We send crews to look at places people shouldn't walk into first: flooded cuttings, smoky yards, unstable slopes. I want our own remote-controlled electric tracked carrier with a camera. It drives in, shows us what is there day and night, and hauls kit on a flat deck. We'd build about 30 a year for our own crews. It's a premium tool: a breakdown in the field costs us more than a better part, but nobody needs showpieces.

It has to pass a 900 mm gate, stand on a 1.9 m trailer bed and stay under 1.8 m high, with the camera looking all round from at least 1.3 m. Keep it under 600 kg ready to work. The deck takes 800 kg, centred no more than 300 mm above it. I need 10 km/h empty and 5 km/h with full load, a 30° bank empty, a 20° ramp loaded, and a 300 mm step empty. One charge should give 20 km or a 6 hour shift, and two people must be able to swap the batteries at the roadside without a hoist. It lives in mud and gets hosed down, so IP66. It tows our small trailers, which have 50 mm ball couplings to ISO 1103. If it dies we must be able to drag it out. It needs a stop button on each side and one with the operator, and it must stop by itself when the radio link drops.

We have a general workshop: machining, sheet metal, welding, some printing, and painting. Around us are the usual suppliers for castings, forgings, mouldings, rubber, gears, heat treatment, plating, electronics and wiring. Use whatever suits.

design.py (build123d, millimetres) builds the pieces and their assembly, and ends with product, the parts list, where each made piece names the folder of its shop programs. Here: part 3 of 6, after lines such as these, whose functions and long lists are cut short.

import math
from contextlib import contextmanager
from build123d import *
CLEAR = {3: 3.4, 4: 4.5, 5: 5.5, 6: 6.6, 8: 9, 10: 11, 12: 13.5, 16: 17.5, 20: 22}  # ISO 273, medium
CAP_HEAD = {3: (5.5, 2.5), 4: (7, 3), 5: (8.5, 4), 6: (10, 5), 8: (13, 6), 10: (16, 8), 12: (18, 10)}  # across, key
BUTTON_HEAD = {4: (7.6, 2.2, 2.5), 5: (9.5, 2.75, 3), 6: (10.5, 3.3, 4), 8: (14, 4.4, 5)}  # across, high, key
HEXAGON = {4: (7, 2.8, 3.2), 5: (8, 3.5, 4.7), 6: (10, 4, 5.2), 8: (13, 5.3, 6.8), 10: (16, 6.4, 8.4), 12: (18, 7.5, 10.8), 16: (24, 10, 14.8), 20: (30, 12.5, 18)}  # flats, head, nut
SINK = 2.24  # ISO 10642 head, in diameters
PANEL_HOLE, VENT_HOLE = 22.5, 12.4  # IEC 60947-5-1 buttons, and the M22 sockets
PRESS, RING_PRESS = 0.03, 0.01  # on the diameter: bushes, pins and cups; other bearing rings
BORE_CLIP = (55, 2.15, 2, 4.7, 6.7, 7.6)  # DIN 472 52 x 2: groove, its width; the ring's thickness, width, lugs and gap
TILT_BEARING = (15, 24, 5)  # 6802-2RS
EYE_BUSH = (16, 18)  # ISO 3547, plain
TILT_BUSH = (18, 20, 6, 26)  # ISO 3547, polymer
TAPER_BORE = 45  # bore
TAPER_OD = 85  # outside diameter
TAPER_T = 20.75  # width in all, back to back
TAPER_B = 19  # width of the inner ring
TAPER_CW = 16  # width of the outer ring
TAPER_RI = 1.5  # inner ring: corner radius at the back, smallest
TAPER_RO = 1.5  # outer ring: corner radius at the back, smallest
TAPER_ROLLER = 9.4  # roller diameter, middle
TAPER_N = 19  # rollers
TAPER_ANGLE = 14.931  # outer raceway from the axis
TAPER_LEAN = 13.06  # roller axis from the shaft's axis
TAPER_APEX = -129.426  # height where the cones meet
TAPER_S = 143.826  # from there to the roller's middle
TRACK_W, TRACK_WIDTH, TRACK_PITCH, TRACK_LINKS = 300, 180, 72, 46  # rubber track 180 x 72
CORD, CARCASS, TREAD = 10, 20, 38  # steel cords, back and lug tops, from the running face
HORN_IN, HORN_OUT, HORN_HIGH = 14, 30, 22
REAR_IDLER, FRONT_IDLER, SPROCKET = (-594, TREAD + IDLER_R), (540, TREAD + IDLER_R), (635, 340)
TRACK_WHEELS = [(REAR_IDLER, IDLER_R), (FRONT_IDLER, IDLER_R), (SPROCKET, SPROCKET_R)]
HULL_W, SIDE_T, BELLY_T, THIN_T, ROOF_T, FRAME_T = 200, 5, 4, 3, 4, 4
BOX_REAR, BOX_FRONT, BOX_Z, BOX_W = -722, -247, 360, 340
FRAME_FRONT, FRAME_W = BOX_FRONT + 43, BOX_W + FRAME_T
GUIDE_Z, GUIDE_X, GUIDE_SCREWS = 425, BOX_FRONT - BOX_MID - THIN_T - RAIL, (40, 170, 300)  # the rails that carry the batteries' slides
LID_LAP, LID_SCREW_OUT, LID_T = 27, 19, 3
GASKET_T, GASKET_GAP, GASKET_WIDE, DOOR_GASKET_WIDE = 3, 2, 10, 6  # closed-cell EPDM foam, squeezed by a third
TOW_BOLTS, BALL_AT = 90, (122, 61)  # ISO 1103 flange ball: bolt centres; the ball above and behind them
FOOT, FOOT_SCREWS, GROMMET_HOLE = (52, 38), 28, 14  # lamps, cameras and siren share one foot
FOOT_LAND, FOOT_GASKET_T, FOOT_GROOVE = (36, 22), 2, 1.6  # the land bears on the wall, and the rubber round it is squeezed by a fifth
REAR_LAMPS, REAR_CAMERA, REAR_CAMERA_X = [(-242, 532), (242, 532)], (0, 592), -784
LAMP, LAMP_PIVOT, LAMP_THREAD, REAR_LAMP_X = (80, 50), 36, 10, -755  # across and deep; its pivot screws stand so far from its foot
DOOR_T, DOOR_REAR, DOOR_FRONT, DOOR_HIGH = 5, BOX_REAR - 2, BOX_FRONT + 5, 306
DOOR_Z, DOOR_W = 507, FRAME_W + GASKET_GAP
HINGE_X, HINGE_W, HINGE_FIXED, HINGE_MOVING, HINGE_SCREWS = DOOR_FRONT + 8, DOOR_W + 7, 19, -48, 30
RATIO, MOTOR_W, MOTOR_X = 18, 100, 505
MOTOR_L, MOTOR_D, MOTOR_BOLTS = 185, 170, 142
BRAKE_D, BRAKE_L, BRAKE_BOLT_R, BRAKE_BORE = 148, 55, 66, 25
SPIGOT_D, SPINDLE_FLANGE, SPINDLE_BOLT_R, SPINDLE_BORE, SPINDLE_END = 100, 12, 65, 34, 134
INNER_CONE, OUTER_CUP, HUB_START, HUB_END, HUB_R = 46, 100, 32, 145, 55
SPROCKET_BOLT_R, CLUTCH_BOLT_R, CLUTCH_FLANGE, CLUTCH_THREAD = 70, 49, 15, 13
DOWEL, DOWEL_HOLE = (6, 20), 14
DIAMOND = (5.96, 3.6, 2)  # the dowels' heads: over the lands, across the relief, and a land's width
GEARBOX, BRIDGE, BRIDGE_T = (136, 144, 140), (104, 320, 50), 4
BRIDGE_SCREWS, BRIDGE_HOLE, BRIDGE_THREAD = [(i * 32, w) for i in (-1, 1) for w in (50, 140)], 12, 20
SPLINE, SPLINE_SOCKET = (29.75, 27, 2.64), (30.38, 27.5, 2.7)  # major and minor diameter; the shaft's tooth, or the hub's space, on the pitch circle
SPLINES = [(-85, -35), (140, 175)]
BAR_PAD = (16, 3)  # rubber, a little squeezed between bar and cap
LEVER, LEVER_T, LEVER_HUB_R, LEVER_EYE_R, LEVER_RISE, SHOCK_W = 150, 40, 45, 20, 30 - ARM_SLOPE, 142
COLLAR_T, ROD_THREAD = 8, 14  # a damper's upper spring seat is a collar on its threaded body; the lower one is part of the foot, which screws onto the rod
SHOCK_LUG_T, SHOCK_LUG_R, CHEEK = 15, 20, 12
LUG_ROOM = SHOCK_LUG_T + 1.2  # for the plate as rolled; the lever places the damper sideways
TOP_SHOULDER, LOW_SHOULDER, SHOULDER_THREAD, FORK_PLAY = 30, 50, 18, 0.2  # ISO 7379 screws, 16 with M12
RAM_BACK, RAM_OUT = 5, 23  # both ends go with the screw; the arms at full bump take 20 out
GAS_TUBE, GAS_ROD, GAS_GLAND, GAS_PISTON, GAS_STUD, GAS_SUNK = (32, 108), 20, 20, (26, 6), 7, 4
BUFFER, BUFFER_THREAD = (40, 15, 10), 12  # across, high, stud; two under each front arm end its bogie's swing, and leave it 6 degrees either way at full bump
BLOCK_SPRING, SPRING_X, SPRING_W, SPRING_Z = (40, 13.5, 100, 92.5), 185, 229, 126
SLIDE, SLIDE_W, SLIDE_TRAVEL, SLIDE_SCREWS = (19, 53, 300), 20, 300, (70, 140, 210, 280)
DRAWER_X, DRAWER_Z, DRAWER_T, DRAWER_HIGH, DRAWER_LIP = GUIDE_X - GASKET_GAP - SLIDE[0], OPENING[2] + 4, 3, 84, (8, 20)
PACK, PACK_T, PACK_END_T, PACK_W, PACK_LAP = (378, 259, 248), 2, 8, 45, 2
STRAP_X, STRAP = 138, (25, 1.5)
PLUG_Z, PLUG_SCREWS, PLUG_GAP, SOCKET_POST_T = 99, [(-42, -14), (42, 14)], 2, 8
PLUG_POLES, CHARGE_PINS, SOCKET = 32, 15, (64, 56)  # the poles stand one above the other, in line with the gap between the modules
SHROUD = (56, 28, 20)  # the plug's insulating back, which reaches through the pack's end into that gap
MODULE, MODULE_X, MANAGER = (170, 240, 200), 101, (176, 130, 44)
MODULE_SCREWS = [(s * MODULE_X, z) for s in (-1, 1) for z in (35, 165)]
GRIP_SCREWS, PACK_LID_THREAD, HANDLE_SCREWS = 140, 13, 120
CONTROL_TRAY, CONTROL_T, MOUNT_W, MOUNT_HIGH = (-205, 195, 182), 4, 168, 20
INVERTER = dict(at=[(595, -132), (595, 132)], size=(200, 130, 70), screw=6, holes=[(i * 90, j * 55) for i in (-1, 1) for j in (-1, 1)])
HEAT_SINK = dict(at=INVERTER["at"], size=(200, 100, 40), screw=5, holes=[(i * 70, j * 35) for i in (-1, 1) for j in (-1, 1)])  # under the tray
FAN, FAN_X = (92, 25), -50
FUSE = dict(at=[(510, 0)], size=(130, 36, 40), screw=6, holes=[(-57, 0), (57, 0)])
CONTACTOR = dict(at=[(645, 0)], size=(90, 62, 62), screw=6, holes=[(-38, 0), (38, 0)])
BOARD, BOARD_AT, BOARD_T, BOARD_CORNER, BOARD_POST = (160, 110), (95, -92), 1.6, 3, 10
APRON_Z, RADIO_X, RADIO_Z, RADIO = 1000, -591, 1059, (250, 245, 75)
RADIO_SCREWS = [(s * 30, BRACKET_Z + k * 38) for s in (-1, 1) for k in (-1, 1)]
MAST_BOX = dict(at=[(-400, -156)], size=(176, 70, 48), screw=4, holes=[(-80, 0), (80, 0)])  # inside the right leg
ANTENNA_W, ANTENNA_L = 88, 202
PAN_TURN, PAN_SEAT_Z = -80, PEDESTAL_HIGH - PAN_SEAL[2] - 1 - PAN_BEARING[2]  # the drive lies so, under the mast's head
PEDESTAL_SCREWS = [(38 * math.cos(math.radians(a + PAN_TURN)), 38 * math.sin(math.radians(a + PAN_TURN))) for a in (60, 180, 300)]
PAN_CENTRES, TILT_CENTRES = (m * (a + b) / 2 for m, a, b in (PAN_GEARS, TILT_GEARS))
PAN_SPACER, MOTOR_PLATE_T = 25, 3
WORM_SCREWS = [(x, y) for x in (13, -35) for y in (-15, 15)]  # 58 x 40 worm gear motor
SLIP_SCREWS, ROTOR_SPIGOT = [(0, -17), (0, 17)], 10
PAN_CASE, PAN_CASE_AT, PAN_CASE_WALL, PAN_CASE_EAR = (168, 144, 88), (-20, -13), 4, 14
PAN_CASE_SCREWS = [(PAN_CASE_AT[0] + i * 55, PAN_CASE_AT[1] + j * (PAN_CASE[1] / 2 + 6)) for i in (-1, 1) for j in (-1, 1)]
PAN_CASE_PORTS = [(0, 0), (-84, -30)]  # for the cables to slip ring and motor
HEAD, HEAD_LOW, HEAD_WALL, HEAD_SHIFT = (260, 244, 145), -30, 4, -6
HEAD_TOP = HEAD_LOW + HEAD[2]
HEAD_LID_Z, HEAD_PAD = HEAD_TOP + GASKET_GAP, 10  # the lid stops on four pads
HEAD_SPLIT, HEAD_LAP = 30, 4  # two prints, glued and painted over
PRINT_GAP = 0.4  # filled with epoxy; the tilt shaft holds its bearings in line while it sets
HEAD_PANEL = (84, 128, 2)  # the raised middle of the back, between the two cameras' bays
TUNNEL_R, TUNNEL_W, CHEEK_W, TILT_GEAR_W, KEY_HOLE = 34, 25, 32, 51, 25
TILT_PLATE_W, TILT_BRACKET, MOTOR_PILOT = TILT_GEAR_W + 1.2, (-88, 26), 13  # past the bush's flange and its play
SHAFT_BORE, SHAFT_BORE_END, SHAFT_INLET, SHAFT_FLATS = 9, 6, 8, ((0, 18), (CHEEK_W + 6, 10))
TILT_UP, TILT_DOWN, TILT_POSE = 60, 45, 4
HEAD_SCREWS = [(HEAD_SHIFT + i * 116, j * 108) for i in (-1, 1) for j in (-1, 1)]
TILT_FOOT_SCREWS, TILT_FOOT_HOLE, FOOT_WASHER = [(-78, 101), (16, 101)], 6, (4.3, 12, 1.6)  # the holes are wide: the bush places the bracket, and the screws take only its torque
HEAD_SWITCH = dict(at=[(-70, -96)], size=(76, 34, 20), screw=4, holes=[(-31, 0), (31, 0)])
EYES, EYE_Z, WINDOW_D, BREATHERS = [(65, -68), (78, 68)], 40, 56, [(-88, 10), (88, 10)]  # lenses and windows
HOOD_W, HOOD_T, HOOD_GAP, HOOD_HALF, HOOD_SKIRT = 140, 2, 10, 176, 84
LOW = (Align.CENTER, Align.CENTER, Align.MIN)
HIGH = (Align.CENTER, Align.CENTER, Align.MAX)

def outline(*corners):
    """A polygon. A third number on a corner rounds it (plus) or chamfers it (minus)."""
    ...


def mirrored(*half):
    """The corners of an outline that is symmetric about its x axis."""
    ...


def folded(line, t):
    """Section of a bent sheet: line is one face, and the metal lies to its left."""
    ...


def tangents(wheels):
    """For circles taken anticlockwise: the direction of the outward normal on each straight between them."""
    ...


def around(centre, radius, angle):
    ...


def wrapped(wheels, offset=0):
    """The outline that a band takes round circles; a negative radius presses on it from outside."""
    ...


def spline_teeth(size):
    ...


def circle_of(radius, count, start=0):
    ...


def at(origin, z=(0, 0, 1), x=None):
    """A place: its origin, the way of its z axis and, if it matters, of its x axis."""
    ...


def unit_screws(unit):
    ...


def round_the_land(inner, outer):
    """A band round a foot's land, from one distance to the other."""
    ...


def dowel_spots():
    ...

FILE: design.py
def pan_motor_screws():
    return [(PAN_CENTRES - y, x) for x, y in WORM_SCREWS]


def pan_plate_screws():
    return [tuple(Vector(spot).rotate(Axis.Z, -PAN_TURN))[:2] for spot in PEDESTAL_SCREWS]


def make_pan_plate():
    with BuildPart() as plate:
        with BuildSketch():
            add(outline(*mirrored((-48, 14, 8), (10, 45, 8), (70, 45, 8))))
            Circle(8, mode=Mode.SUBTRACT)
            with Locations((PAN_CENTRES, 0)):
                Circle(7, mode=Mode.SUBTRACT)
            for spots, d in ((pan_plate_screws(), CLEAR[6]), (SLIP_SCREWS, 3)):  # the slip ring's are M3
                with Locations(*spots):
                    Circle(d / 2, mode=Mode.SUBTRACT)
        extrude(amount=-MOTOR_PLATE_T)
        with Locations(*pan_motor_screws()):
            CounterSinkHole(CLEAR[4] / 2, SINK * 2, counter_sink_angle=90)
    return plate.part


def pan_case_rim(inside=0):
    with BuildSketch() as rim:
        with Locations(PAN_CASE_AT):
            RectangleRounded(PAN_CASE[0] - 2 * inside, PAN_CASE[1] - 2 * inside, 10 - inside)
    return rim.sketch


def make_pan_case():
    """Shuts gears, motor and slip ring in against the mast's head; its rim is z = 0, and four ears stop it on the plate."""
    with BuildPart() as case:
        extrude(pan_case_rim(), amount=-PAN_CASE[2])
        fillet(case.edges().group_by(Axis.Z)[0], 4)
        with Locations(*PAN_CASE_SCREWS):
            Cylinder(PAN_CASE_EAR / 2 + 1, 16, align=HIGH)
            Cylinder(HEAD_PAD / 2, GASKET_GAP, align=LOW)
        extrude(pan_case_rim(PAN_CASE_WALL), amount=PAN_CASE_WALL - 1 - PAN_CASE[2], mode=Mode.SUBTRACT)
        with Locations(*[(x, y, GASKET_GAP) for x, y in PAN_CASE_SCREWS]):
            Hole(2.5, 8)
        with Locations(*PAN_CASE_PORTS):
            Hole(VENT_HOLE / 2)
    return case.part


def make_pan_gasket():
    with BuildPart() as gasket:
        with BuildSketch():
            add(pan_case_rim())
            add(pan_case_rim(PAN_CASE_WALL + 1), mode=Mode.SUBTRACT)
        extrude(amount=GASKET_T)
    return gasket.part


def make_tilt_shaft():
    """Along z from its head; its flats face +y, and the cables come in from -y."""
    r, end = TILT_BEARING[0] / 2 - 0.01, CHEEK_W + 13
    with BuildPart() as shaft:
        with BuildSketch(Plane.XZ):
            add(outline((SHAFT_BORE / 2, -CHEEK_W - 3, -0.5), (8.9, -CHEEK_W - 3, -0.5), (8.9, -CHEEK_W), (r, -CHEEK_W), (r, end, -0.8), (0, end), (0, SHAFT_BORE_END), (SHAFT_BORE / 2, SHAFT_BORE_END)))
        revolve(axis=Axis.Z)
        for z, length in SHAFT_FLATS:
            with Locations((0, r - 1, z)):
                Box(2 * r, 5, length, align=(Align.CENTER, Align.MIN, Align.CENTER), mode=Mode.SUBTRACT)
        with Locations(at((0, -r, 0), (0, -1, 0))):
            Hole(SHAFT_INLET / 2, r)
    return shaft.part


# ================================================================ camera head: origin on the tilt axis
def tunnel(radius):
    """Side view of the room that the post sweeps under the housing."""
    up, down, floor = math.radians(TILT_UP), math.radians(TILT_DOWN), HEAD_LOW
    with BuildSketch() as room:
        with BuildLine():
            arch = CenterArc((0, 0), radius, TILT_DOWN, 180 - TILT_UP - TILT_DOWN)
            Polyline(arch @ 1, (floor * math.tan(up) - radius / math.cos(up), floor), (radius / math.cos(down) - floor * math.tan(down), floor), arch @ 0)
        make_face()
    return room.sketch


def eye_screws():
    return [(x + s * 20, y) for x, y in EYES for s in (-1, 1)]


def floor_inserts():
    return TILT_FOOT_SCREWS + unit_screws(HEAD_SWITCH)

def camera_shell():
    floor, front, rear = HEAD_LOW + HEAD_WALL, HEAD_SHIFT + HEAD[0] / 2, HEAD_SHIFT - HEAD[0] / 2
    with BuildPart() as housing:
        with Locations((HEAD_SHIFT, 0, HEAD_LOW)):
            Box(*HEAD, align=LOW)
        fillet(housing.edges().filter_by(Axis.Z), 14)
        fillet(housing.edges().group_by(Axis.Z)[0], 6)
        with BuildSketch(Plane.YZ.offset(rear)):
            with Locations((0, HEAD_LOW + HEAD[2] / 2)):
                RectangleRounded(*HEAD_PANEL[:2], 4)
        extrude(amount=-HEAD_PANEL[2])
        with BuildSketch(Plane.XY.offset(floor)):
            with Locations((HEAD_SHIFT, 0)):
                RectangleRounded(HEAD[0] - 2 * HEAD_WALL, HEAD[1] - 2 * HEAD_WALL, 10)
            with Locations(*HEAD_SCREWS):  # corner posts for the lid's inserts
                Circle(10.5, mode=Mode.SUBTRACT)
        extrude(amount=HEAD[2], mode=Mode.SUBTRACT)
        extrude(Plane.XZ * tunnel(TUNNEL_R + HEAD_WALL), amount=TUNNEL_W + HEAD_WALL, both=True)
        with Locations(at((0, 0, 0), (0, 1, 0))):
            Cylinder(20, 2 * CHEEK_W)
        with Locations(*[(x, y, floor) for x, y in EYES]):  # pads under the two cameras
            Box(60, 20, EYE_Z - 30 - floor, align=LOW)
        with Locations(*[(x, y, floor) for x, y in floor_inserts()]):
            Cylinder(8, 6, align=LOW)
        with Locations(*[(x, y, HEAD_TOP) for x, y in HEAD_SCREWS]):
            Cylinder(HEAD_PAD / 2, GASKET_GAP, align=LOW)
        Cylinder(KEY_HOLE / 2 + HEAD_WALL, TUNNEL_R + 6, align=LOW)
        extrude(Plane.XZ * tunnel(TUNNEL_R), amount=TUNNEL_W, both=True, mode=Mode.SUBTRACT)
        Cylinder(KEY_HOLE / 2, TUNNEL_R + 6, align=LOW, mode=Mode.SUBTRACT)  # a key reaches the post's clamp here
        for s in (-1, 1):
            with Locations(at((0, s * CHEEK_W, 0), (0, s, 0))):
                CounterBoreHole(10.5, (TILT_BEARING[1] + PRINT_GAP) / 2, TILT_BEARING[2], CHEEK_W)
        with Locations(*[at((front, y, EYE_Z), (1, 0, 0)) for _, y in EYES]):
            CounterBoreHole(WINDOW_D / 2 - 4, (WINDOW_D + PRINT_GAP) / 2, 2, HEAD_WALL)
        with Locations(*[at((rear, y, z), (-1, 0, 0)) for y, z in BREATHERS]):
            Hole(6, 14)
        with Locations(*[(x, y, HEAD_LID_Z) for x, y in HEAD_SCREWS], *[(x, y, floor + 6) for x, y in floor_inserts()]):
            Hole(2.5, 8)
        with Locations(*[at((x, y, HEAD_LOW), (0, 0, -1)) for x, y in eye_screws()]):
            CounterBoreHole(CLEAR[4] / 2, 4.5, 20, EYE_Z)
    return housing.part


def behind_lap(gap):
    """All that lies behind the shell's joint; the inner half of its wall reaches further forward."""
    with BuildPart() as room:
        with BuildSketch(Plane.YZ.offset(HEAD_SPLIT)):
            with Locations((0, HEAD_LOW + HEAD_WALL / 2 - gap)):
                RectangleRounded(HEAD[1] - HEAD_WALL + 2 * gap, 2 * HEAD[2], 4, align=(Align.CENTER, Align.MIN))
        extrude(amount=HEAD_LAP + gap)
        with Locations((HEAD_SPLIT, 0)):
            Box(HEAD[0], 2 * HEAD[1], 2 * HEAD[2], align=(Align.MAX, Align.CENTER, Align.CENTER))
    return room.part


def make_camera_housing():
    with BuildPart() as housing:
        add(camera_shell())
        add(behind_lap(0), mode=Mode.INTERSECT)
    return housing.part


def make_camera_front():
    with BuildPart() as front:
        add(camera_shell())
        add(behind_lap(PRINT_GAP), mode=Mode.SUBTRACT)
    return front.part


def tilt_motor_screws():
    return [at((x, TILT_PLATE_W, TILT_CENTRES + z), (0, -1, 0)) for x, z in WORM_SCREWS]


def make_tilt_bracket():
    """It rides on the tilt gear's journal and pilots the motor, so the gears' centres and the teeth's thrust stay in this one plate."""
    foot, top, (rear, front) = HEAD_LOW + HEAD_WALL + 6, TILT_CENTRES + 24, TILT_BRACKET
    with BuildPart() as bracket:
        with BuildSketch(Plane.YZ.offset(rear)):
            add(folded([(TILT_PLATE_W, top), (TILT_PLATE_W, foot), (TILT_FOOT_SCREWS[0][1] + 9, foot)], MOTOR_PLATE_T))
        extrude(amount=front - rear)
        extrude(Plane.XZ * outline((rear, 0), (rear / 2, top), (rear, top)), amount=HEAD[1], both=True, mode=Mode.SUBTRACT)
        for z, d in ((0, TILT_BUSH[1]), (TILT_CENTRES, MOTOR_PILOT)):
            with Locations(at((0, TILT_PLATE_W, z), (0, -1, 0))):
                Hole(d / 2, MOTOR_PLATE_T)
        with Locations(*tilt_motor_screws()):
            CounterSinkHole(CLEAR[4] / 2, SINK * 2, MOTOR_PLATE_T, 90)
        with Locations(*TILT_FOOT_SCREWS):
            Hole(TILT_FOOT_HOLE / 2)
    return bracket.part


def make_camera_lid():
    with BuildPart() as lid:
        with BuildSketch():
            with Locations((HEAD_SHIFT, 0)):
                RectangleRounded(*HEAD[:2], 14)
            with Locations(*HEAD_SCREWS):
                Circle(CLEAR[4] / 2, mode=Mode.SUBTRACT)
        extrude(amount=LID_T)
    return lid.part


def make_camera_gasket():
    x, y = HEAD[0] / 2 - HEAD_WALL, HEAD[1] / 2 - HEAD_WALL
    with BuildPart() as gasket:
        with BuildSketch():
            with Locations((HEAD_SHIFT, 0)):
                RectangleRounded(*HEAD[:2], 14)
                add(outline(*mirrored((-x, y, -36), (x, y, -36))), mode=Mode.SUBTRACT)
            with Locations(*HEAD_SCREWS):
                Circle(HEAD_PAD / 2 + 0.5, mode=Mode.SUBTRACT)
        extrude(amount=GASKET_T)
    return gasket.part


def make_sunshade():
    with BuildPart() as hood:
        section = folded([(HOOD_W, -HOOD_SKIRT), (HOOD_W, 0), (-HOOD_W, 0), (-HOOD_W, -HOOD_SKIRT)], HOOD_T)
        extrude(Plane.YZ.offset(HEAD_SHIFT) * section, amount=HOOD_HALF, both=True)
        with BuildSketch(Plane.XZ):
            with Locations((HEAD_SHIFT, 0)):
                add(outline((-HOOD_HALF, 5), (-HOOD_HALF, -14), (-115, -HOOD_SKIRT, 8), (125, -HOOD_SKIRT, 8), (HOOD_HALF, -14), (HOOD_HALF, 5)))
        extrude(amount=HOOD_W + 1, both=True, mode=Mode.INTERSECT)
        with Locations(*HEAD_SCREWS):
            Hole(CLEAR[4] / 2)
    return hood.part


# ================================================================ bought: fasteners and bearings
def key_socket(top, flats, depth):
    with BuildSketch(Plane.XY.offset(top)) as socket:
        RegularPolygon(flats / 2, 6, major_radius=False)
    return extrude(socket.sketch, amount=-depth, mode=Mode.PRIVATE)


def shank(d, length):
    """Corners of a screw's shank, from its tip to the head."""
    return (0, -length), (d / 2, -length, -min(0.12 * d, 0.6)), (d / 2, 0)


def make_cap_screw(d, length):
    across, key = CAP_HEAD[d]
    with BuildPart() as screw:
        revolve(Plane.XZ * outline(*shank(d, length), (across / 2, 0), (across / 2, d, -0.1 * d), (0, d)), axis=Axis.Z)
        add(key_socket(d, key, 0.55 * d), mode=Mode.SUBTRACT)
    return screw.part


def make_button_screw(d, length):
    across, high, key = BUTTON_HEAD[d]
    with BuildPart() as screw:
        revolve(Plane.XZ * outline(*shank(d, length), (across / 2, 0), (across / 2, high, 0.85 * high), (0, high)), axis=Axis.Z)
        add(key_socket(high, key, 0.6 * high), mode=Mode.SUBTRACT)
    return screw.part


def make_sunk_screw(d, length):
    with BuildPart() as screw:
        revolve(Plane.XZ * outline(*shank(d, length)[:2], (d / 2, (1 - SINK) * d / 2), (SINK * d / 2, 0), (0, 0)), axis=Axis.Z)
        add(key_socket(0, BUTTON_HEAD[d][2], 0.44 * d), mode=Mode.SUBTRACT)
    return screw.part


def make_shoulder_screw(shoulder):
    tip, r = -shoulder - SHOULDER_THREAD, EYE_BUSH[0] / 2 - 0.02
    with BuildPart() as screw:
        revolve(Plane.XZ * outline((0, tip), (6, tip, -0.6), (6, -shoulder), (r, -shoulder), (r, 0), (12, 0), (12, 11, -0.9), (0, 11)), axis=Axis.Z)
        add(key_socket(11, 8, 6), mode=Mode.SUBTRACT)
    return screw.part


def make_set_screw(d, length):
    with BuildPart() as screw:
        revolve(Plane.XZ * outline(*shank(d, length), (0, 0)), axis=Axis.Z)
        add(key_socket(0, d / 2, 0.45 * d), mode=Mode.SUBTRACT)
    return screw.part


def hex_head(flats, high):
    with BuildPart() as head:
        with BuildSketch():
            RegularPolygon(flats / 2, 6, major_radius=False)
        extrude(amount=high)
        revolve(Plane.XZ * outline((0, 0), (flats * 0.6, 0), (flats * 0.6, high, -0.1 * flats), (0, high)), axis=Axis.Z, mode=Mode.INTERSECT)
    return head.part


def make_bolt(d, length):
    with BuildPart() as bolt:
        revolve(Plane.XZ * outline(*shank(d, length), (0, 0)), axis=Axis.Z)
        add(hex_head(*HEXAGON[d][:2]))
    return bolt.part


def make_nut(d, flats, high):
    with BuildPart() as nut:
        add(hex_head(flats, high))
        Hole(d / 2)
    return nut.part


def make_lock_nut(d):
    flats, _, high = HEXAGON[d]
    with BuildPart() as nut:
        add(hex_head(flats, high))
        Cylinder(0.46 * flats, high + max(0.3 * d, 1.8), align=LOW)
        Hole(d / 2)
    return nut.part


def make_ring(bore, outside, high):
    """Washers, spacers, panes and inserts."""
    with BuildPart() as ring:
        Cylinder(outside / 2, high, align=LOW)
        if bore:
            Hole(bore / 2)
    return ring.part


def make_insert():
    with BuildPart() as insert:
        Cylinder(2.5, 8, align=HIGH)
        Hole(2)
    return insert.part


def race(size):
    return size[0] + 0.32 * (size[1] - size[0])


def make_inner_ring(size):
    return make_ring(size[0], race(size), size[2])


def make_outer_ring(size):
    with BuildPart() as ring:
        Cylinder(size[1] / 2, size[2], align=LOW)
        chamfer(ring.edges().filter_by(GeomType.CIRCLE), 0.3)
        Hole(race(size) / 2 + 0.05)
    return ring.part


def make_taper_outer_ring():
    slope = math.tan(math.radians(TAPER_ANGLE))
    with BuildPart() as ring:
        Cylinder(TAPER_OD / 2, TAPER_CW, align=(Align.CENTER, Align.CENTER, Align.MIN))
        fillet(ring.edges().filter_by(GeomType.CIRCLE).sort_by(Axis.Z)[0], TAPER_RO)
        Cone(0.04 - TAPER_APEX * slope, 0.04 + (TAPER_CW - TAPER_APEX) * slope, TAPER_CW, align=(Align.CENTER, Align.CENTER, Align.MIN), mode=Mode.SUBTRACT)
    return ring.part


def make_taper_inner_ring():
    half = math.radians(TAPER_ANGLE - TAPER_LEAN)  # the roller's own taper
    slope = math.tan(math.radians(TAPER_LEAN) - half)
    long = 0.68 * TAPER_B
    low, high = TAPER_T - 0.87 * TAPER_B, TAPER_T - 0.19 * TAPER_B  # the raceway lies between two ribs
    r_low, r_high = (low - TAPER_APEX) * slope + 0.05, (high - TAPER_APEX) * slope + 0.05
    cage = (TAPER_BORE + TAPER_OD) / 4 + 0.2 * TAPER_ROLLER
    flare = 0.41 * TAPER_B * math.tan(math.radians(TAPER_LEAN))
    with BuildPart() as ring:
        with Locations((0, 0, (low + high) / 2)):
            Cone(cage - flare, cage + flare, 0.82 * TAPER_B)
            Cone(cage - flare - 0.12 * TAPER_ROLLER, cage + flare - 0.12 * TAPER_ROLLER, 0.82 * TAPER_B, mode=Mode.SUBTRACT)
        with Locations(*[Rot(0, 0, 360 * k / TAPER_N) * Pos(0, 0, TAPER_APEX) * Rot(0, TAPER_LEAN, 0) * Pos(0, 0, TAPER_S) for k in range(TAPER_N)]):
            Cone((TAPER_S - long / 2) * math.tan(half), (TAPER_S + long / 2) * math.tan(half), long)
        with BuildSketch(Plane.XZ):
            Polygon((TAPER_BORE / 2, TAPER_T - TAPER_B), (r_low + 0.12 * TAPER_ROLLER, TAPER_T - TAPER_B), (r_low + 0.12 * TAPER_ROLLER, low), (r_low, low), (r_high, high),
                    (r_high + 0.35 * TAPER_ROLLER, high), (r_high + 0.35 * TAPER_ROLLER, TAPER_T), (TAPER_BORE / 2, TAPER_T), align=None)
        revolve(axis=Axis.Z)
        fillet(ring.edges().filter_by(GeomType.CIRCLE).group_by(Axis.Z)[-1].sort_by(SortBy.RADIUS)[0], TAPER_RI)
    return ring.part


def make_shaft_seal(size):
    """Its open side, toward the grease, is +z."""
    r, wall, wide = size[0] / 2, size[1] / 2 + 0.1, size[2]
    across, along = (size[1] - size[0]) / 20, wide / 10
    lip = [(r + u * across, v * along) for u, v in ((7.5, 10), (7.5, 2.8), (3.2, 2.8), (3.4, 9.5), (2.3, 9.5), (0, 7.2), (2, 2.8), (0, 1), (0, 0.4), (2.2, 0))]
    with BuildPart() as seal:
        revolve(Plane.XZ * outline((wall, 0, -0.7 * across), (wall, wide, -0.7 * across), *lip), axis=Axis.Z)
    return seal.part


def make_circlip():
    """For a bore. It thins toward its two lugs."""
    groove, _, t, wide, lug, gap = BORE_CLIP
    eye_r = (groove - lug) / 2
    eyes = [around((0, 0), eye_r, s * math.asin((gap + lug - 1) / 2 / eye_r) - math.pi / 2) for s in (-1, 1)]
    with BuildPart() as ring:
        with BuildSketch():
            Circle(groove)
            with Locations((0, -0.2 * wide)):
                Circle(groove / 2 - 0.8 * wide, mode=Mode.SUBTRACT)
            with Locations(*eyes):
                Circle(lug / 2 + 0.2)
                Circle(1.25, mode=Mode.SUBTRACT)  # for the pliers
            Circle(groove / 2, mode=Mode.INTERSECT)
            Rectangle(gap, groove, align=(Align.CENTER, Align.MAX), mode=Mode.SUBTRACT)
        extrude(amount=t)
    return ring.part


def make_v_ring(size):
    """Stretched over its seat; its lip wipes the face at z = 0."""
    r, k = size[0] / 2, size[1] / 9
    section = [(r + u * k, v * k) for u, v in ((-0.8, 3.6), (5.6, -0.1), (6.2, 0.7), (2.3, 3.9), (5, 4.8), (5, 9), (-0.8, 9))]
    with BuildPart() as seal:
        revolve(Plane.XZ * outline(*section), axis=Axis.Z)
    return seal.part


def make_slotted_nut(thread_d, across, high):
    with BuildPart() as nut:
        Cylinder(across / 2, high, align=LOW)
        chamfer(nut.edges().filter_by(GeomType.CIRCLE).sort_by(Axis.Z)[0], 3)
        with PolarLocations(across / 2, 4):
            Box(5, 6, 2 * high, mode=Mode.SUBTRACT)
        Hole(thread_d / 2)
    return nut.part


def make_bush(size):
    bore, outside, length, rim = size
    wall, r = (outside - bore) / 2, (outside + PRESS) / 2
    with BuildPart() as bush:
        revolve(Plane.XZ * outline((bore / 2, wall - length), (r, wall - length, -0.5), (r, 0), (rim / 2, 0), (rim / 2, wall), (bore / 2, wall, 0.9 * wall)), axis=Axis.Z)
    return bush.part


def make_eye_bush(length):
    with BuildPart() as bush:
        Cylinder((EYE_BUSH[1] + PRESS) / 2, length, align=LOW)
        chamfer(bush.edges().filter_by(GeomType.CIRCLE), 0.4)
        Hole(EYE_BUSH[0] / 2)
    return bush.part


def make_diamond_pin():
    """Its head is relieved along x, toward the spigot that centres the free-wheel hub; its two lands take the torque."""
    (d, length), (over, across, land) = DOWEL, (size / 2 for size in DIAMOND)
    with BuildPart() as pin:
        Cylinder(d / 2, length / 2, align=LOW)
        chamfer(pin.edges().sort_by(Axis.Z)[0], d / 10)
        with BuildSketch(Plane.XY.offset(length / 2)):
            Circle(over)
            add(outline((land, -over), (across, 0), (land, over), (-land, over), (-across, 0), (-land, -over)), mode=Mode.INTERSECT)
        extrude(amount=length / 2)
    return pin.part


def make_weld_stud():
    with BuildPart() as stud:
        Cylinder(3.75, 1, align=LOW)
        Cylinder(3, 16, align=LOW)
    return stud.part


def make_stud_mount(across, high, stud):
    """Rubber mounts and insulators: an M6 stud below, an M6 thread on top."""
    with BuildPart() as mount:
        Cylinder(across / 2, high, align=LOW)
        Cylinder(3, stud, align=HIGH)
        with Locations((0, 0, high)):
            Hole(3, 9)
    return mount.part


# ================================================================ bought: track, drive and dampers
def track_length():
    normals, wheels = tangents(TRACK_WHEELS), TRACK_WHEELS[1:] + TRACK_WHEELS[:1]
    return sum(math.dist(around(a, ra, n), around(b, rb, n)) + (rb + CORD) * ((m - n) % math.tau)
               for (a, ra), (b, rb), n, m in zip(TRACK_WHEELS, wheels, normals, normals[1:] + normals[:1]))


def track_place(links):
    """A place on the running face, so many links on from where the track meets the sprocket; x points outward."""
    left, normals = links * track_length() / TRACK_LINKS, tangents(TRACK_WHEELS)
    for k in (2, 0, 1, 2):
        (centre, r), (after, next_r), start, end = TRACK_WHEELS[k], TRACK_WHEELS[(k + 1) % 3], normals[k - 1], normals[k]
        arc, a, b = (r + CORD) * ((end - start) % math.tau), Vector(around(centre, r, end)), Vector(around(after, next_r, end))
        if left < arc:
            return Location(around(centre, r, start + left / (r + CORD)), math.degrees(start + left / (r + CORD)))
        if left < arc + (b - a).length:
            return Location(a + (b - a).normalized() * (left - arc), (0, 0, math.degrees(end)))
        left -= arc + (b - a).length


def make_track():
    """Flat in its own xy plane, z across it."""
    half = TRACK_WIDTH / 2
    with BuildPart() as lug:
        with BuildSketch(Plane.YZ.offset(CARCASS - 6)):
            add(outline((-22, HORN_IN), (20, HORN_IN), (33, half), (-21, half)))
        with BuildSketch(Plane.YZ.offset(TREAD)):
            add(outline((-12, HORN_IN + 6), (10, HORN_IN + 6), (22, half - 3), (-10, half - 3)))
        loft(ruled=True)
    with BuildPart() as horn:
        extrude(Plane.XY.offset(HORN_IN) * outline(*mirrored((4, 19), (-HORN_HIGH, 7))), amount=HORN_OUT - HORN_IN, dir=(0, 0, 1))
    links = range(TRACK_LINKS)
    with BuildPart() as track:
        with BuildSketch():
            add(wrapped(TRACK_WHEELS, CARCASS))
            add(wrapped(TRACK_WHEELS), mode=Mode.SUBTRACT)
        extrude(amount=half, both=True)
        add([track_place(k) * lug.part for k in links] + [track_place(k + 0.5) * Rot(180, 0, 0) * lug.part for k in links])  # staggered blocks
        add([track_place(k + 0.5) * Rot(turn, 0, 0) * horn.part for k in links for turn in (0, 180)])
        with Locations(*[track_place(k) * Pos(CORD, 0) for k in links]):  # the sprocket's teeth reach between the steel cores
            Box(2 * CARCASS, 42, 2 * HORN_IN - 4, mode=Mode.SUBTRACT)
        Box(2000, 20, 2 * TRACK_WIDTH, align=(Align.CENTER, Align.MAX, Align.CENTER), mode=Mode.SUBTRACT)  # lugs lie flat on the ground
    return track.part


def motor_bolts():
    return [(i * MOTOR_BOLTS / 2, j * MOTOR_BOLTS / 2) for i in (-1, 1) for j in (-1, 1)]


def gearbox_inlet():
    """The gearbox's motor face, with z toward the motor."""
    return at((MOTOR_X - SPROCKET[0], 0, MOTOR_W - HULL_W), (-1, 0, 0))


def gearbox_pads():
    """Mounting threads on the case's upper and lower faces."""
    return [at((x, k * GEARBOX[1] / 2, w - HULL_W), (0, k, 0)) for x, w in BRIDGE_SCREWS for k in (-1, 1)]


def make_gearbox_case():
    with BuildPart() as case:
        with Locations((0, 0, MOTOR_W - HULL_W)):
            Box(*GEARBOX)
        fillet(case.edges().filter_by(Axis.Z), 22)
        with Locations((0, 0, -SIDE_T)):
            Cylinder(80, 26, align=HIGH)
            Hole(SPIGOT_D / 2, 5)
            Hole(30, 115)
            with PolarLocations(SPINDLE_BOLT_R, 6):
                Hole(5, 22)
        with Locations(gearbox_inlet()):
            Cylinder(68, 75, align=HIGH)  # planetary stage
            Box(MOTOR_D, MOTOR_D, 16, align=HIGH)
            Hole(55, 5)
            Hole(22, SPROCKET[0] - MOTOR_X - 30.9)
            with Locations(*motor_bolts()):
                Hole(5, 16)
        with Locations(*gearbox_pads()):
            Hole(5, BRIDGE_THREAD)
    return case.part


def spline_socket(start, end):
    return extrude(Plane.XY.offset(start) * spline_teeth(SPLINE_SOCKET), amount=end - start, mode=Mode.PRIVATE)


def make_gearbox_output():
    with BuildPart() as sleeve:
        with Locations((0, 0, -SIDE_T - 5)):
            Cylinder(29.95, 109.9, align=HIGH)
            Hole(SPINDLE_BORE / 2, 25)
        add(spline_socket(SPLINES[0][0] - 0.5, SPLINES[0][1]), mode=Mode.SUBTRACT)
    return sleeve.part


def make_gearbox_input():
    with BuildPart() as sleeve:
        with Locations((0, 0, -6)):
            Cylinder(21.95, SPROCKET[0] - MOTOR_X - 37, align=HIGH)
            Hole(14, 46)
            Box(8, 17.3, 46, align=(Align.CENTER, Align.MIN, Align.MAX), mode=Mode.SUBTRACT)  # keyway, DIN 6885
    return sleeve.part


def motor_terminals():
    return [(x, MOTOR_D / 2 + 28, 55) for x in (-24, 0, 24)]


def make_motor_stator():
    """z from the flange toward the tail, y up."""
    with BuildPart() as stator:
        with BuildSketch():
            RectangleRounded(MOTOR_D, MOTOR_D, 12)
            with Locations(*motor_bolts()):
                Circle(CLEAR[10] / 2, mode=Mode.SUBTRACT)
        extrude(amount=12)
        Cylinder(55, 4, align=HIGH)
        Cylinder(MOTOR_D / 2 - 1, MOTOR_L, align=LOW)
        with Locations(*[(0, 0, z) for z in range(92, 165, 14)]):  # cooling grooves
            add(make_ring(MOTOR_D - 16, MOTOR_D, 7), mode=Mode.SUBTRACT)
        with Locations((0, MOTOR_D / 2, 55)):
            Box(84, 36, 50)
        with Locations(*[at(p, (0, 1, 0)) for p in motor_terminals()]):
            Cylinder(5, 12, align=HIGH)
        Hole(15.05)
        with Locations((0, 0, MOTOR_L / 2)):
            Cylinder(46, 130, mode=Mode.SUBTRACT)
        with Locations(*[(x, y, MOTOR_L) for x, y in circle_of(BRAKE_BOLT_R, 3, 90)]):
            Hole(3, 18)
    return stator.part


def make_motor_rotor():
    tail, seat = MOTOR_L + BRAKE_L, BRAKE_BORE / 2
    with BuildPart() as rotor:
        revolve(Plane.XZ * outline((0, -50), (14, -50, -1), (14, -6), (15, -6), (15, 28), (45, 28), (45, MOTOR_L - 28), (15, MOTOR_L - 28), (15, MOTOR_L), (seat, MOTOR_L), (seat, tail - 6),
                                   (6, tail - 6), (6, tail + 14), (0, tail + 14)), axis=Axis.Z)
        with Locations((0, 0, -46)):
            Box(8, 17, 36, align=(Align.CENTER, Align.MIN, Align.MIN))
        with Locations((0, 0, MOTOR_L + 6)):
            Box(8, seat + 3, 30, align=(Align.CENTER, Align.MIN, Align.MIN))
    return rotor.part


def make_brake_body():
    with BuildPart() as body:
        revolve(Plane.XZ * outline((56, 0), (BRAKE_D / 2, 0), (BRAKE_D / 2, BRAKE_L, -2), (21.5, BRAKE_L), (21.5, 12.3), (56, 12.3)), axis=Axis.Z)
        with PolarLocations(BRAKE_BOLT_R, 3, 90):
            Hole(CLEAR[6] / 2)
        with Locations((0, -33, BRAKE_L), (0, 33, BRAKE_L)):
            Hole(2, 10)
    return body.part


def make_brake_disc():
    bore = BRAKE_BORE / 2
    with BuildPart() as disc:
        revolve(Plane.XZ * outline((bore, 0.1), (55, 0.1), (55, 12.2), (21, 12.2), (21, 38), (bore, 38)), axis=Axis.Z)
        Box(8, bore + 3.3, 38, align=(Align.CENTER, Align.MIN, Align.MIN), mode=Mode.SUBTRACT)  # keyway, DIN 6885
    return disc.part


def make_resolver():
    with BuildPart() as resolver:
        with BuildSketch():
            SlotOverall(80, 24, rotation=90)
            Circle(28)
            with Locations((0, -33), (0, 33)):
                Circle(CLEAR[4] / 2, mode=Mode.SUBTRACT)
        extrude(amount=3)
        Cylinder(24, 19, align=LOW)
        Cylinder(6.1, 15, align=LOW, mode=Mode.SUBTRACT)
    return resolver.part


def make_clutch_body():
    """Free-wheel hub: its dog, inside, joins the splined ring to the case."""
    with BuildPart() as body:
        revolve(Plane.XZ * outline((0, -4), (42.45, -4, -0.5), (42.45, 0), (HUB_R, 0), (HUB_R, CLUTCH_FLANGE, -1), (43, CLUTCH_FLANGE), (43, 46, 5), (27, 46), (27, 37), (0, 37)), axis=Axis.Z)
        add(spline_socket(-4, SPLINES[1][1] + 0.5 - HUB_END), mode=Mode.SUBTRACT)
        with PolarLocations(CLUTCH_BOLT_R, 6):
            Hole(CLEAR[6] / 2)
        with Locations(*dowel_spots()):
            Hole(DOWEL[0] / 2 + 0.025)
    return body.part


def make_clutch_dial():
    with BuildPart() as dial:
        with Locations((0, 0, 37.05)):
            Cylinder(26.9, 7, align=LOW)
            Box(48, 10, 13, align=LOW)
    return dial.part


def clevis(eye, shoulder, reach, back):
    """A fork about the y axis whose root lies toward +z; the screw's shoulder is drawn against its far cheek, which is tapped M12."""
    half = eye / 2 + FORK_PLAY
    with BuildPart() as fork:
        with BuildSketch(Plane.XZ.offset(-half - CHEEK)):
            add(outline((-18, -18, 17), (18, -18, 17), (18, reach + back), (-18, reach + back)))
        extrude(amount=CHEEK + shoulder - FORK_PLAY)
        Box(40, 2 * half, 2 * reach, mode=Mode.SUBTRACT)
        with Locations(at((0, 0, 0), (0, 1, 0))):
            Hole(6)
            Cylinder(EYE_BUSH[0] / 2, 60, align=HIGH, mode=Mode.SUBTRACT)
    return fork.part


def buffer_start(shock):
    """From the lower eye: past the coil's seat and the spigot in it."""
    return shock["length"] - shock["start"] - shock["fitted"] + 5


def body_radius(shock):
    return shock["outer"] / 2 - shock["wire"] - 1


def damper_body(shock, end):
    """Threaded outside for its collar."""
    r, rod, root, floor = body_radius(shock), shock["rod"] / 2 + 0.05, shock["root"], shock["start"] + 8
    mouth = shock["length"] - buffer_start(shock) - shock["buffer"] - shock["gap"]
    with BuildPart() as body:
        add(end)
        revolve(Plane.XZ * outline((0, root), (r, root, -1), (r, mouth, -1), (rod, mouth), (rod, floor), (0, floor)), axis=Axis.Z)
    return body.part


def make_damper_collar(shock):
    """A hook spanner winds it down onto the coil, and so sets preload and ride height."""
    with BuildPart() as collar:
        with BuildSketch(Plane.XY.offset(shock["start"])):
            Circle(shock["outer"] / 2)
            Circle(body_radius(shock), mode=Mode.SUBTRACT)
            with PolarLocations(shock["outer"] / 2, 6):
                Rectangle(6, 6, mode=Mode.SUBTRACT)
        extrude(amount=-COLLAR_T)
    return collar.part


def rod_thread(shock):
    return 16 if shock["rod"] > 16 else 12


def make_damper_rod(shock):
    top, tip = buffer_start(shock), shock["length"] - shock["start"] - 35
    with BuildPart() as rod:
        with Locations((0, 0, top)):
            Cylinder(shock["rod"] / 2, tip - top, align=LOW)
            Cylinder(rod_thread(shock) / 2, ROD_THREAD - 2, align=HIGH)
    return rod.part


def damper_foot(shock, end):
    """The lower eye and spring seat; it comes off the rod to let the coil on."""
    top, r = buffer_start(shock), body_radius(shock)
    with BuildPart() as foot:
        add(end)
        revolve(Plane.XZ * outline((0, top - 19), (7, top - 19), (14, top - 14), (shock["outer"] / 2, top - 10), (shock["outer"] / 2, top - 5), (r, top - 5), (r, top), (0, top)), axis=Axis.Z)
        with Locations((0, 0, top)):
            Hole(rod_thread(shock) / 2, ROD_THREAD)
    return foot.part


def make_bump_rubber(shock):
    with BuildPart() as buffer:
        with Locations((0, 0, buffer_start(shock))):
            add(make_ring(shock["rod"], shock["outer"] - 2 * shock["wire"] - 4, shock["buffer"]))
    return buffer.part


def make_bogie_buffer():
    across, high, stud = BUFFER
    with BuildPart() as buffer:
        Cylinder(across / 2, high, align=LOW)
        fillet(buffer.edges().sort_by(Axis.Z)[-1], 4)
        Cylinder(4, stud, align=HIGH)
    return buffer.part


def make_bar_pad():
    across, high = BAR_PAD
    with BuildPart() as pad:
        Cone(0.42 * across, across / 2, high, align=HIGH)
    return pad.part


def make_damper_body(shock):
    return damper_body(shock, clevis(LUG_ROOM, TOP_SHOULDER, shock["root"], 6))


def make_damper_foot(shock):
    return damper_foot(shock, clevis(LEVER_T, LOW_SHOULDER, 34, 14))


def make_block_spring():
    across, bore, _, fitted = BLOCK_SPRING
    return make_ring(bore, across, fitted)


def make_coil_spring(shock):
    return make_ring(shock["outer"] - 2 * shock["wire"], shock["outer"], shock["fitted"])


def make_gas_tube():
    """From its foot, which is screwed to the ram. The piston meets the gland at full length, and so ends the ram's way out."""
    r, long, chamber = GAS_TUBE[0] / 2 - 0.05, GAS_TUBE[1], GAS_PISTON[0] / 2 + 0.05
    with BuildPart() as tube:
        with BuildSketch(Plane.XZ):
            add(outline(*shank(6, GAS_STUD), (r, 0, -0.5), (r, long, -0.5), (GAS_ROD / 2 + 0.05, long), (GAS_ROD / 2 + 0.05, long - GAS_GLAND), (chamber, long - GAS_GLAND), (chamber, 15), (0, 15)))
        revolve(axis=Axis.Z)
    return tube.part


def make_gas_rod():
    piston, end = GAS_TUBE[1] - GAS_GLAND - RAM_OUT, GAS_TUBE[1] + RAM_BACK + GAS_SUNK
    with BuildPart() as rod:
        with BuildSketch(Plane.XZ):
            add(outline((0, piston - GAS_PISTON[1]), (GAS_PISTON[0] / 2, piston - GAS_PISTON[1]), (GAS_PISTON[0] / 2, piston), (GAS_ROD / 2, piston), (GAS_ROD / 2, end, -0.5), (3, end),
                        (3, end + GAS_STUD, -0.5), (0, end + GAS_STUD)))
        revolve(axis=Axis.Z)
    return rod.part


# ================================================================ bought: fittings
def hinge_leaf(screws_x, bottom, knuckles):
    """About the hinge's pin (y); z outward."""
    side, top = math.copysign(1, screws_x), DOOR_W + DOOR_T + 5 - HINGE_W
    with BuildPart() as leaf:
        with BuildSketch(Plane.XY.offset(bottom)):
            add(outline(*mirrored((side * 7, 25), (screws_x + side * (10 if side > 0 else 25), 25, 8))))
        extrude(amount=top - bottom, dir=(0, 0, 1))
        for y, length in knuckles:
            with Locations((side * 4, y, top)):
                Box(8, length, 5, align=HIGH)
            with Locations(at((0, y, 0), (0, 1, 0))):
                Cylinder(6, length)
        with Locations(at((0, 0, 0), (0, 1, 0))):
            if side > 0:
                Cylinder(3, 50)
            else:
                Hole(3.05)
        with Locations(*[(screws_x, s * HINGE_SCREWS / 2, top) for s in (-1, 1)]):
            CounterSinkHole(CLEAR[5] / 2, SINK * 2.5, counter_sink_angle=90)
    return leaf.part


def make_fixed_leaf():
    return hinge_leaf(HINGE_FIXED, FRAME_W - HINGE_W, [(-18.5, 13), (18.5, 13)])


def make_moving_leaf():
    return hinge_leaf(HINGE_MOVING, DOOR_W + DOOR_T - HINGE_W, [(0, 23.8)])


def make_latch_barrel():
    with BuildPart() as barrel:
        revolve(Plane.XZ * outline((5.05, -11), (9.5, -11), (9.5, 0), (14, 0), (14, 3, -1), (5.05, 3)), axis=Axis.Z)
    return barrel.part


def make_latch_wing():
    with BuildPart() as wing:
        revolve(Plane.XZ * outline((0, -16), (5, -16), (5, 3.05), (9, 3.05), (9, 6), (0, 6)), axis=Axis.Z)
        extrude(Plane.YZ * outline((-9, 4), (9, 4), (23, 7, 2), (23, 13, 3), (-23, 13, 3), (-23, 7, 2)), amount=2.5, both=True)
    return wing.part


def make_latch_cam():
    with BuildPart() as cam:
        with BuildSketch(Plane.XY.offset(BOX_W - DOOR_W - DOOR_T - 3.05)) as plan:
            SlotCenterPoint((-10, 0), (0, 0), 18)
        extrude(plan.sketch, amount=-1.5)
        extrude(plan.sketch, amount=3, taper=65)  # the ramp that draws the door in
        Hole(5)
    return cam.part


def make_tow_ball():
    """ISO 1103 ball 50 on a two-bolt flange; z aft of its mounting face, y up."""
    with BuildPart() as ball:
        with BuildSketch():
            SlotCenterToCenter(TOW_BOLTS, 44)
            with GridLocations(TOW_BOLTS, 0, 2, 1):
                Circle(CLEAR[16] / 2, mode=Mode.SUBTRACT)
        extrude(amount=16)
        extrude(Plane.YZ * outline((-20, 2), (20, 2), (20, 36, 10), (42, 42), (42, 80), (-20, 80, 35)), amount=19, both=True)
        with Locations(at((0, 40, BALL_AT[1]), (0, 1, 0))):
            Cylinder(14.5, 75, align=LOW)
            with Locations((0, 0, BALL_AT[0] - 40)):
                Sphere(25)
    return ball.part


def make_ball_cap():
    with BuildPart() as cap:
        revolve(Plane.XZ * outline((25 - PRESS, -58), (29, -58), (29, 29, 16), (0, 29), (0, 25), (25 - PRESS, 25, 13)), axis=Axis.Z)
    return cap.part


def unit_foot():
    """The threads in the foot of a lamp, camera or siren, its room for the grommet and its groove for the gasket."""
    Cylinder(GROMMET_HOLE / 2 + 2.2, 5, align=LOW, mode=Mode.SUBTRACT)
    with GridLocations(FOOT_SCREWS, 0, 2, 1):
        Cylinder(2.5, 11, align=LOW, mode=Mode.SUBTRACT)
    return extrude(round_the_land(0, 6), amount=FOOT_GROOVE, mode=Mode.PRIVATE)


def lamp_pivots():
    return [at((k * LAMP[0] / 2, 0, LAMP_PIVOT), (k, 0, 0)) for k in (-1, 1)]


def make_lamp_body():
    with BuildPart() as lamp:
        Box(*FOOT, 12, align=LOW)
        with BuildSketch(Plane.XY.offset(12)):
            RectangleRounded(LAMP[0], LAMP[0], 9)
        extrude(amount=LAMP[1] - 12)
        with Locations(*lamp_pivots()):
            Hole(3, LAMP_THREAD)  # M6
        with Locations(*[(0, y, 12) for y in (-31, -20, 20, 31)]):  # cooling fins
            Box(LAMP[0], 5, 14, align=LOW, mode=Mode.SUBTRACT)
        with Locations((0, 0, LAMP[1])):
            Box(66, 66, 4, align=HIGH, mode=Mode.SUBTRACT)
        add(unit_foot(), mode=Mode.SUBTRACT)
    return lamp.part


def make_lamp_lens():
    with BuildPart() as lens:
        with Locations((0, 0, 46)):
            Box(66, 66, 1.5, align=LOW)
            with GridLocations(32, 32, 2, 2):
                Cone(15, 12, 4, align=LOW)
    return lens.part


def boxed_unit(wide, high, deep, rise, lens):
    with BuildPart() as unit:
        with BuildSketch():
            with Locations((0, rise)):
                RectangleRounded(wide, high, 8)
        extrude(amount=deep)
        chamfer(unit.edges().group_by(Axis.Z)[-1], 3)
        with Locations((0, rise, deep)):
            CounterSinkHole(lens / 2 - 3, lens / 2, 5)
        add(unit_foot(), mode=Mode.SUBTRACT)
    return unit.part


def make_rear_camera():
    return boxed_unit(92, 74, BOX_REAR - REAR_CAMERA_X, 0, 34)


def make_front_camera():
    return boxed_unit(150, 96, 40, 32, 40)


def make_siren():
    with BuildPart() as siren:
        Box(*FOOT, 12, align=LOW)
        with BuildSketch(Plane.XY.offset(12)):
            with Locations((0, 28)):
                RectangleRounded(104, 84, 10)
        extrude(amount=22)
        with Locations((0, 28, 34)):
            CounterSinkHole(26, 34, 9)
        add(unit_foot(), mode=Mode.SUBTRACT)
    return siren.part


def make_panel_barrel(collar, high, bore=0, deep=0):
    """Body of a button or socket for a 22.5 mm hole; the panel's face is z = 0."""
    with BuildPart() as barrel:
        Cylinder(11, 13, align=HIGH)
        Cylinder(collar / 2, high, align=LOW)
        fillet(barrel.edges().group_by(Axis.Z)[-1], 1.2)
        if bore:
            with Locations((0, 0, high)):
                Hole(bore / 2, deep)
    return barrel.part


def make_mushroom():
    with BuildPart() as head:
        revolve(Plane.XZ * outline((0, 5), (9, 5), (9, 20), (20, 20, 1.5), (20, 39, 9.5), (0, 39)), axis=Axis.Z)
    return head.part


def make_contact_block():
    with BuildPart() as block:
        with Locations((0, 0, -13)):
            Box(29.5, 29.5, 6, align=HIGH)
            with GridLocations(10, 0, 2, 1):
                Box(9.7, 38, 34, align=HIGH)
    return block.part


def make_socket_cap(across, start, high):
    with BuildPart() as cap:
        with Locations((0, 0, start)):
            Cylinder(across / 2, high, align=LOW)
        chamfer(cap.edges().group_by(Axis.Z)[-1], 1.5)
    return cap.part


def make_vent():
    with BuildPart() as vent:
        Cylinder(6, 10, align=HIGH)
        add(hex_head(19, 4))
        Cylinder(9, 9, align=LOW)
    return vent.part


def make_blind_plug(d):
    with BuildPart() as plug:
        Cylinder(d / 2 + 0.1, 4, align=HIGH)
        Cylinder(d / 2 + 4, 4, align=LOW)
        chamfer(plug.edges().group_by(Axis.Z)[-1], 1.5)
    return plug.part


def make_grommet(hole, wall):
    r = hole / 2
    with BuildPart() as grommet:
        revolve(Plane.XZ * outline((r - wall, -4), (r + 0.2, -4, -0.6), (r + 0.2, 0), (r + wall, 0), (r + wall, 2, 1), (r - wall, 2)), axis=Axis.Z)
    return grommet.part

def make_cable_gland():
    with BuildPart() as gland:
        revolve(Plane.XZ * outline((0, -8), (6, -8, -0.6), (6, 5.5), (8.4, 5.5), (8.4, 22, 4), (0, 22)), axis=Axis.Z)
        add(hex_head(15, 3.5))
        Hole(3.55)
    return gland.part


def make_board_post():
    with BuildPart() as post:
        add(hex_head(5.5, BOARD_POST))
        Cylinder(1.5, CONTROL_T, align=HIGH)
        with Locations((0, 0, BOARD_POST)):
            Hole(1.5, 7)
    return post.part


def make_handle():
    half = HANDLE_SCREWS / 2
    with BuildPart() as handle:
        with BuildSketch(Plane.XZ):
            add(outline((-half - 24, 0), (-half - 24, 6), (-half - 8, 6), (-half - 8, 40, 14), (half + 8, 40, 14), (half + 8, 6), (half + 24, 6), (half + 24, 0),
                        (half - 6, 0), (half - 6, 30, 6), (6 - half, 30, 6), (6 - half, 0)))
        extrude(amount=11, both=True)
        with GridLocations(HANDLE_SCREWS + 32, 0, 2, 1):
            Hole(CLEAR[5] / 2)
    return handle.part


def make_lid_grip():
    """A strap handle that lies flat on the pack until it is lifted."""
    half = GRIP_SCREWS / 2
    with BuildPart() as grip:
        with BuildSketch(Plane.XZ):
            add(outline((-half - 10, 0), (-half - 10, 4), (10 - half, 4), (24 - half, 8), (half - 24, 8), (half - 10, 4), (half + 10, 4), (half + 10, 0),
                        (half - 12, 0), (half - 26, 4), (26 - half, 4), (12 - half, 0)))
        extrude(amount=6, both=True)
        with GridLocations(GRIP_SCREWS, 0, 2, 1):
            Hole(CLEAR[4] / 2)
    return grip.part


def make_battery_strap():
    """Drawn tight round pack and drawer; its cam buckle faces the door."""
    (wide, t), long, high = STRAP, PACK[1] + 2 * PACK_LAP, PACK[2] + PACK_T + DRAWER_T
    with BuildPart() as strap:
        with BuildSketch(Plane.YZ):
            with Locations((PACK[1] / 2, high / 2 - DRAWER_T)):
                RectangleRounded(long + 2 * t, high + 2 * t, t)
                Rectangle(long, high, mode=Mode.SUBTRACT)
        extrude(amount=wide / 2, both=True)
        with Locations((0, PACK[1] + PACK_LAP, 0.6 * high)):
            Box(wide + 8, 14, 42, align=(Align.CENTER, Align.MIN, Align.CENTER))
    return strap.part


def slide_spots(row, z=0):
    return [Pos(w - SLIDE_W - SLIDE[2] / 2, 0, z) for w in row]


def make_outer_slide():
    """Its back is z = 0, and it runs out along x."""
    thick, high, long = SLIDE
    with BuildPart() as channel:
        Box(long, high, thick - 2, align=LOW)
        for wide, floor in ((14, 2.5), (36.2, 6.9)):
            with Locations((0, 0, floor)):
                Box(long, wide, thick, align=LOW, mode=Mode.SUBTRACT)
        with Locations(*slide_spots(GUIDE_SCREWS)):
            Hole(CLEAR[6] / 2)
    return channel.part


def make_inner_slide():
    with BuildPart() as bar:
        with Locations((0, 0, SLIDE[0])):
            Box(SLIDE[2], 36, 12, align=HIGH)
        with Locations(*slide_spots(SLIDE_SCREWS)):
            Hole(2)  # M4
    return bar.part


# ================================================================ bought: electrics
def plug_flange():
    with BuildSketch() as plan:
        RectangleRounded(100, SOCKET[1] + 8, 6)
        with Locations(*PLUG_SCREWS):
            Circle(CLEAR[5] / 2, mode=Mode.SUBTRACT)
    return plan.sketch


def make_battery_plug():
    with BuildPart() as plug:
        extrude(plug_flange(), amount=6)
        Box(SOCKET[0] - 4, SOCKET[1] - 4, 14, align=LOW)
        with BuildSketch():
            SlotOverall(*SHROUD[:2], rotation=90)
        extrude(amount=-SHROUD[2])
        with GridLocations(0, PLUG_POLES, 1, 2):
            Cylinder(5, 28, align=LOW)
        with GridLocations(CHARGE_PINS, 0, 2, 1):
            Cylinder(2, 26, align=LOW)
    return plug.part


def make_battery_socket():
    high = PACK_W - SOCKET_POST_T / 2 - 14 - PLUG_GAP
    with BuildPart() as socket:
        extrude(plug_flange(), amount=6)
        Box(*SOCKET, high, align=LOW)
        with Locations((0, 0, high)):
            with GridLocations(0, PLUG_POLES, 1, 2):
                CounterSinkHole(5.05, 8, 16, 90)
            with GridLocations(CHARGE_PINS, 0, 2, 1):
                CounterSinkHole(2.05, 5, 16, 90)
    return socket.part


def make_cell_module():
    with BuildPart() as module:
        Box(*MODULE, align=LOW)
        fillet(module.edges().filter_by(Axis.Y).group_by(Axis.Z)[0], 4)
        with Locations((0, 0, MODULE[2])):
            with GridLocations(0, MODULE[1] / 8, 1, 7):  # seams between its eight cell groups
                Box(MODULE[0], 2, 2, align=HIGH, mode=Mode.SUBTRACT)
            with GridLocations(2 * (MODULE_X - 80), 0, 2, 1):
                with Locations((0, 18)):
                    Hole(2.5, 12)
        with Locations(*[at((0, s * MODULE[1] / 2, z - PACK_T), (0, s, 0)) for x, z in MODULE_SCREWS if x > 0 for s in (-1, 1)]):
            Hole(4, 16)
    return module.part


def flanged(size, holes, screw, ears=14):
    """A box on a 3 mm base that stands out at both ends."""
    length, wide, high = size
    with BuildPart() as box:
        Box(length - 2 * ears - 2 * screw + 8, wide, high, align=LOW)
        chamfer(box.edges().group_by(Axis.Z)[-1], 1.5)
        Box(length, wide, 3, align=LOW)
        with Locations(*holes):
            Hole(CLEAR[screw] / 2)
    return box.part


def housing_of(unit):
    return flanged(unit["size"], unit["holes"], unit["screw"])


def make_battery_manager():
    return flanged(MANAGER, [(-80, 0), (80, 0)], 5)


def inverter_terminals():
    """B-, U, V, W, B+."""
    return [(-62, y, INVERTER["size"][2] + 4) for y in range(-48, 49, 24)]


def make_inverter():
    with BuildPart() as inverter:
        add(housing_of(INVERTER))
        with Locations(*inverter_terminals()):
            Cylinder(8, 6, align=HIGH)
        with Locations((58, 0, INVERTER["size"][2])):
            Box(24, 46, 12)  # signal plug
            with Locations((-58, 0)):
                with GridLocations(10, 0, 7, 1):
                    Box(3, 110, 8)
    return inverter.part


def make_heat_sink():
    """Its base is z = 0, and its fins run along x."""
    long, wide, high = HEAT_SINK["size"]
    with BuildPart() as sink:
        Box(long, wide, high, align=LOW)
        with Locations((0, 0, 10)):
            with GridLocations(0, 9, 1, 11):
                Box(long, 7, high, align=LOW, mode=Mode.SUBTRACT)
        with Locations(*HEAT_SINK["holes"]):
            Cylinder(2.5, 8, align=LOW, mode=Mode.SUBTRACT)
    return sink.part


def make_fan():
    """On the fins of its heat sink."""
    across, deep = FAN
    with BuildPart() as fan:
        with BuildSketch(Plane.XY.offset(HEAT_SINK["size"][2])):
            with Locations((FAN_X, 0)):
                RectangleRounded(across, across, 5)
                Circle(across / 2 - 2, mode=Mode.SUBTRACT)
                Circle(17)
                with PolarLocations(30, 7):
                    Rectangle(30, 3)
        extrude(amount=deep)
    return fan.part


def make_fuse_holder():
    with BuildPart() as holder:
        add(housing_of(FUSE))
        with GridLocations(62, 0, 2, 1):
            Cylinder(5, FUSE["size"][2] + 10, align=LOW)
    return holder.part


def make_contactor():
    length, across, high = CONTACTOR["size"]
    with BuildPart() as contactor:
        with BuildSketch():
            SlotOverall(length, 24)
            with Locations(*CONTACTOR["holes"]):
                Circle(CLEAR[6] / 2, mode=Mode.SUBTRACT)
        extrude(amount=3)
        Cylinder(across / 2, high, align=LOW)
        with GridLocations(0, 28, 1, 2):
            Cylinder(4, high + 12, align=LOW)
    return contactor.part


def make_electronics_box(unit, fins=0, sockets=0, side=-1):
    length, wide, high = unit["size"]
    with BuildPart() as box:
        add(housing_of(unit))
        if fins:
            with Locations((0, 0, high)):
                with GridLocations(0, wide / (fins + 1), 1, fins):
                    Box(length, 4, 8, align=HIGH, mode=Mode.SUBTRACT)
        if sockets:
            with Locations((0, side * wide / 2, high / 2)):
                with GridLocations(18, 0, sockets, 1):
                    Box(13, 16, 10, mode=Mode.SUBTRACT)
    return box.part


def mast_box_ports():
    """For the cables to deck, radio, pan motor, home sensor and slip ring."""
    half, deep = MAST_BOX["size"][1] / 2, MAST_BOX["size"][2]
    return [at((45, -half, 24), (0, -1, 0)), at((45, half, 24), (0, 1, 0)), at((-40, half, 34), (0, 1, 0)), at((-10, -9, deep)), at((-40, -9, deep))]


def make_mast_box():
    with BuildPart() as box:
        add(housing_of(MAST_BOX))
        with Locations(*mast_box_ports()):
            Hole(6, 9)  # M12 x 1.5
    return box.part


def make_radio():
    """z aft of its back, y up."""
    with BuildPart() as radio:
        with BuildSketch():
            RectangleRounded(*RADIO[:2], 18)
        extrude(amount=RADIO[2])
        fillet(radio.edges().group_by(Axis.Z)[-1], 12)
        with BuildSketch(Plane.XY.offset(RADIO[2] - 24)):  # the joint of its cover
            RectangleRounded(*RADIO[:2], 18)
            RectangleRounded(RADIO[0] - 3, RADIO[1] - 3, 16.5, mode=Mode.SUBTRACT)
        extrude(amount=2, mode=Mode.SUBTRACT)
        for s in (-1, 1):
            with Locations(*[at((x, s * RADIO[1] / 2, RADIO[2] / 2), (0, s, 0)) for x in (-ANTENNA_W, ANTENNA_W)]):
                Cylinder(8, 14, align=LOW)  # N socket, 5/8-24
        with Locations(*[(x, z - RADIO_Z) for x, z in RADIO_SCREWS]):
            Cylinder(3, 12, align=LOW, mode=Mode.SUBTRACT)
    return radio.part


def make_antenna_plug():
    with BuildPart() as plug:
        revolve(Plane.XZ * outline((8, 2), (10.5, 2), (10.5, 22), (7, 22), (7, 34), (0, 34), (0, 14), (8, 14)), axis=Axis.Z)
    return plug.part


def make_antenna():
    with BuildPart() as rod:
        revolve(Plane.XZ * outline((0, 34), (7.05, 34), (7.05, 22), (10.5, 22), (10.5, ANTENNA_L, 4), (0, ANTENNA_L)), axis=Axis.Z)
    return rod.part


def make_worm_motor():
    with BuildPart() as motor:
        with Locations((-11, 0)):
            Box(58, 40, 33, align=HIGH)
        fillet(motor.edges().filter_by(Axis.Z), 3)
        Cylinder(MOTOR_PILOT / 2 - 0.02, 1, align=LOW)
        with Locations(at((-40, 0, -16.5), (-1, 0, 0))):
            Cylinder(15.75, 52, align=LOW)
            Cylinder(14, 64, align=LOW)  # Hall encoder
        Hole(4.05)
        with Locations(*WORM_SCREWS):
            Hole(2, 6)
    return motor.part


def make_tilt_motor():
    with BuildPart() as motor:
        add(make_worm_motor())
        with Locations((0, 0, -33)):  # the angle sensor, over the shaft's end
            Cylinder(13, 6, align=HIGH)
            Hole(4.05, 1)
    return motor.part


def make_worm_shaft():
    with BuildPart() as shaft:
        with Locations((0, 0, 15)):
            Cylinder(4, 48, align=HIGH)
            with Locations((0, 7)):
                Box(8, 8, 12, align=HIGH, mode=Mode.SUBTRACT)
    return shaft.part


def make_slip_ring_body():
    with BuildPart() as body:
        Cylinder(22, 2.5, align=HIGH)
        Cylinder(11, 34, align=HIGH)
        Hole(3.95, 20)
        with Locations(*SLIP_SCREWS):
            Hole(CLEAR[3] / 2)
    return body.part


def make_slip_ring_rotor():
    spigot = ROTOR_SPIGOT / 2
    with BuildPart() as rotor:
        revolve(Plane.XZ * outline((0, -19.9), (3.9, -19.9), (3.9, 1), (spigot, 1), (spigot, 12, -0.5), (0, 12)), axis=Axis.Z)
    return rotor.part
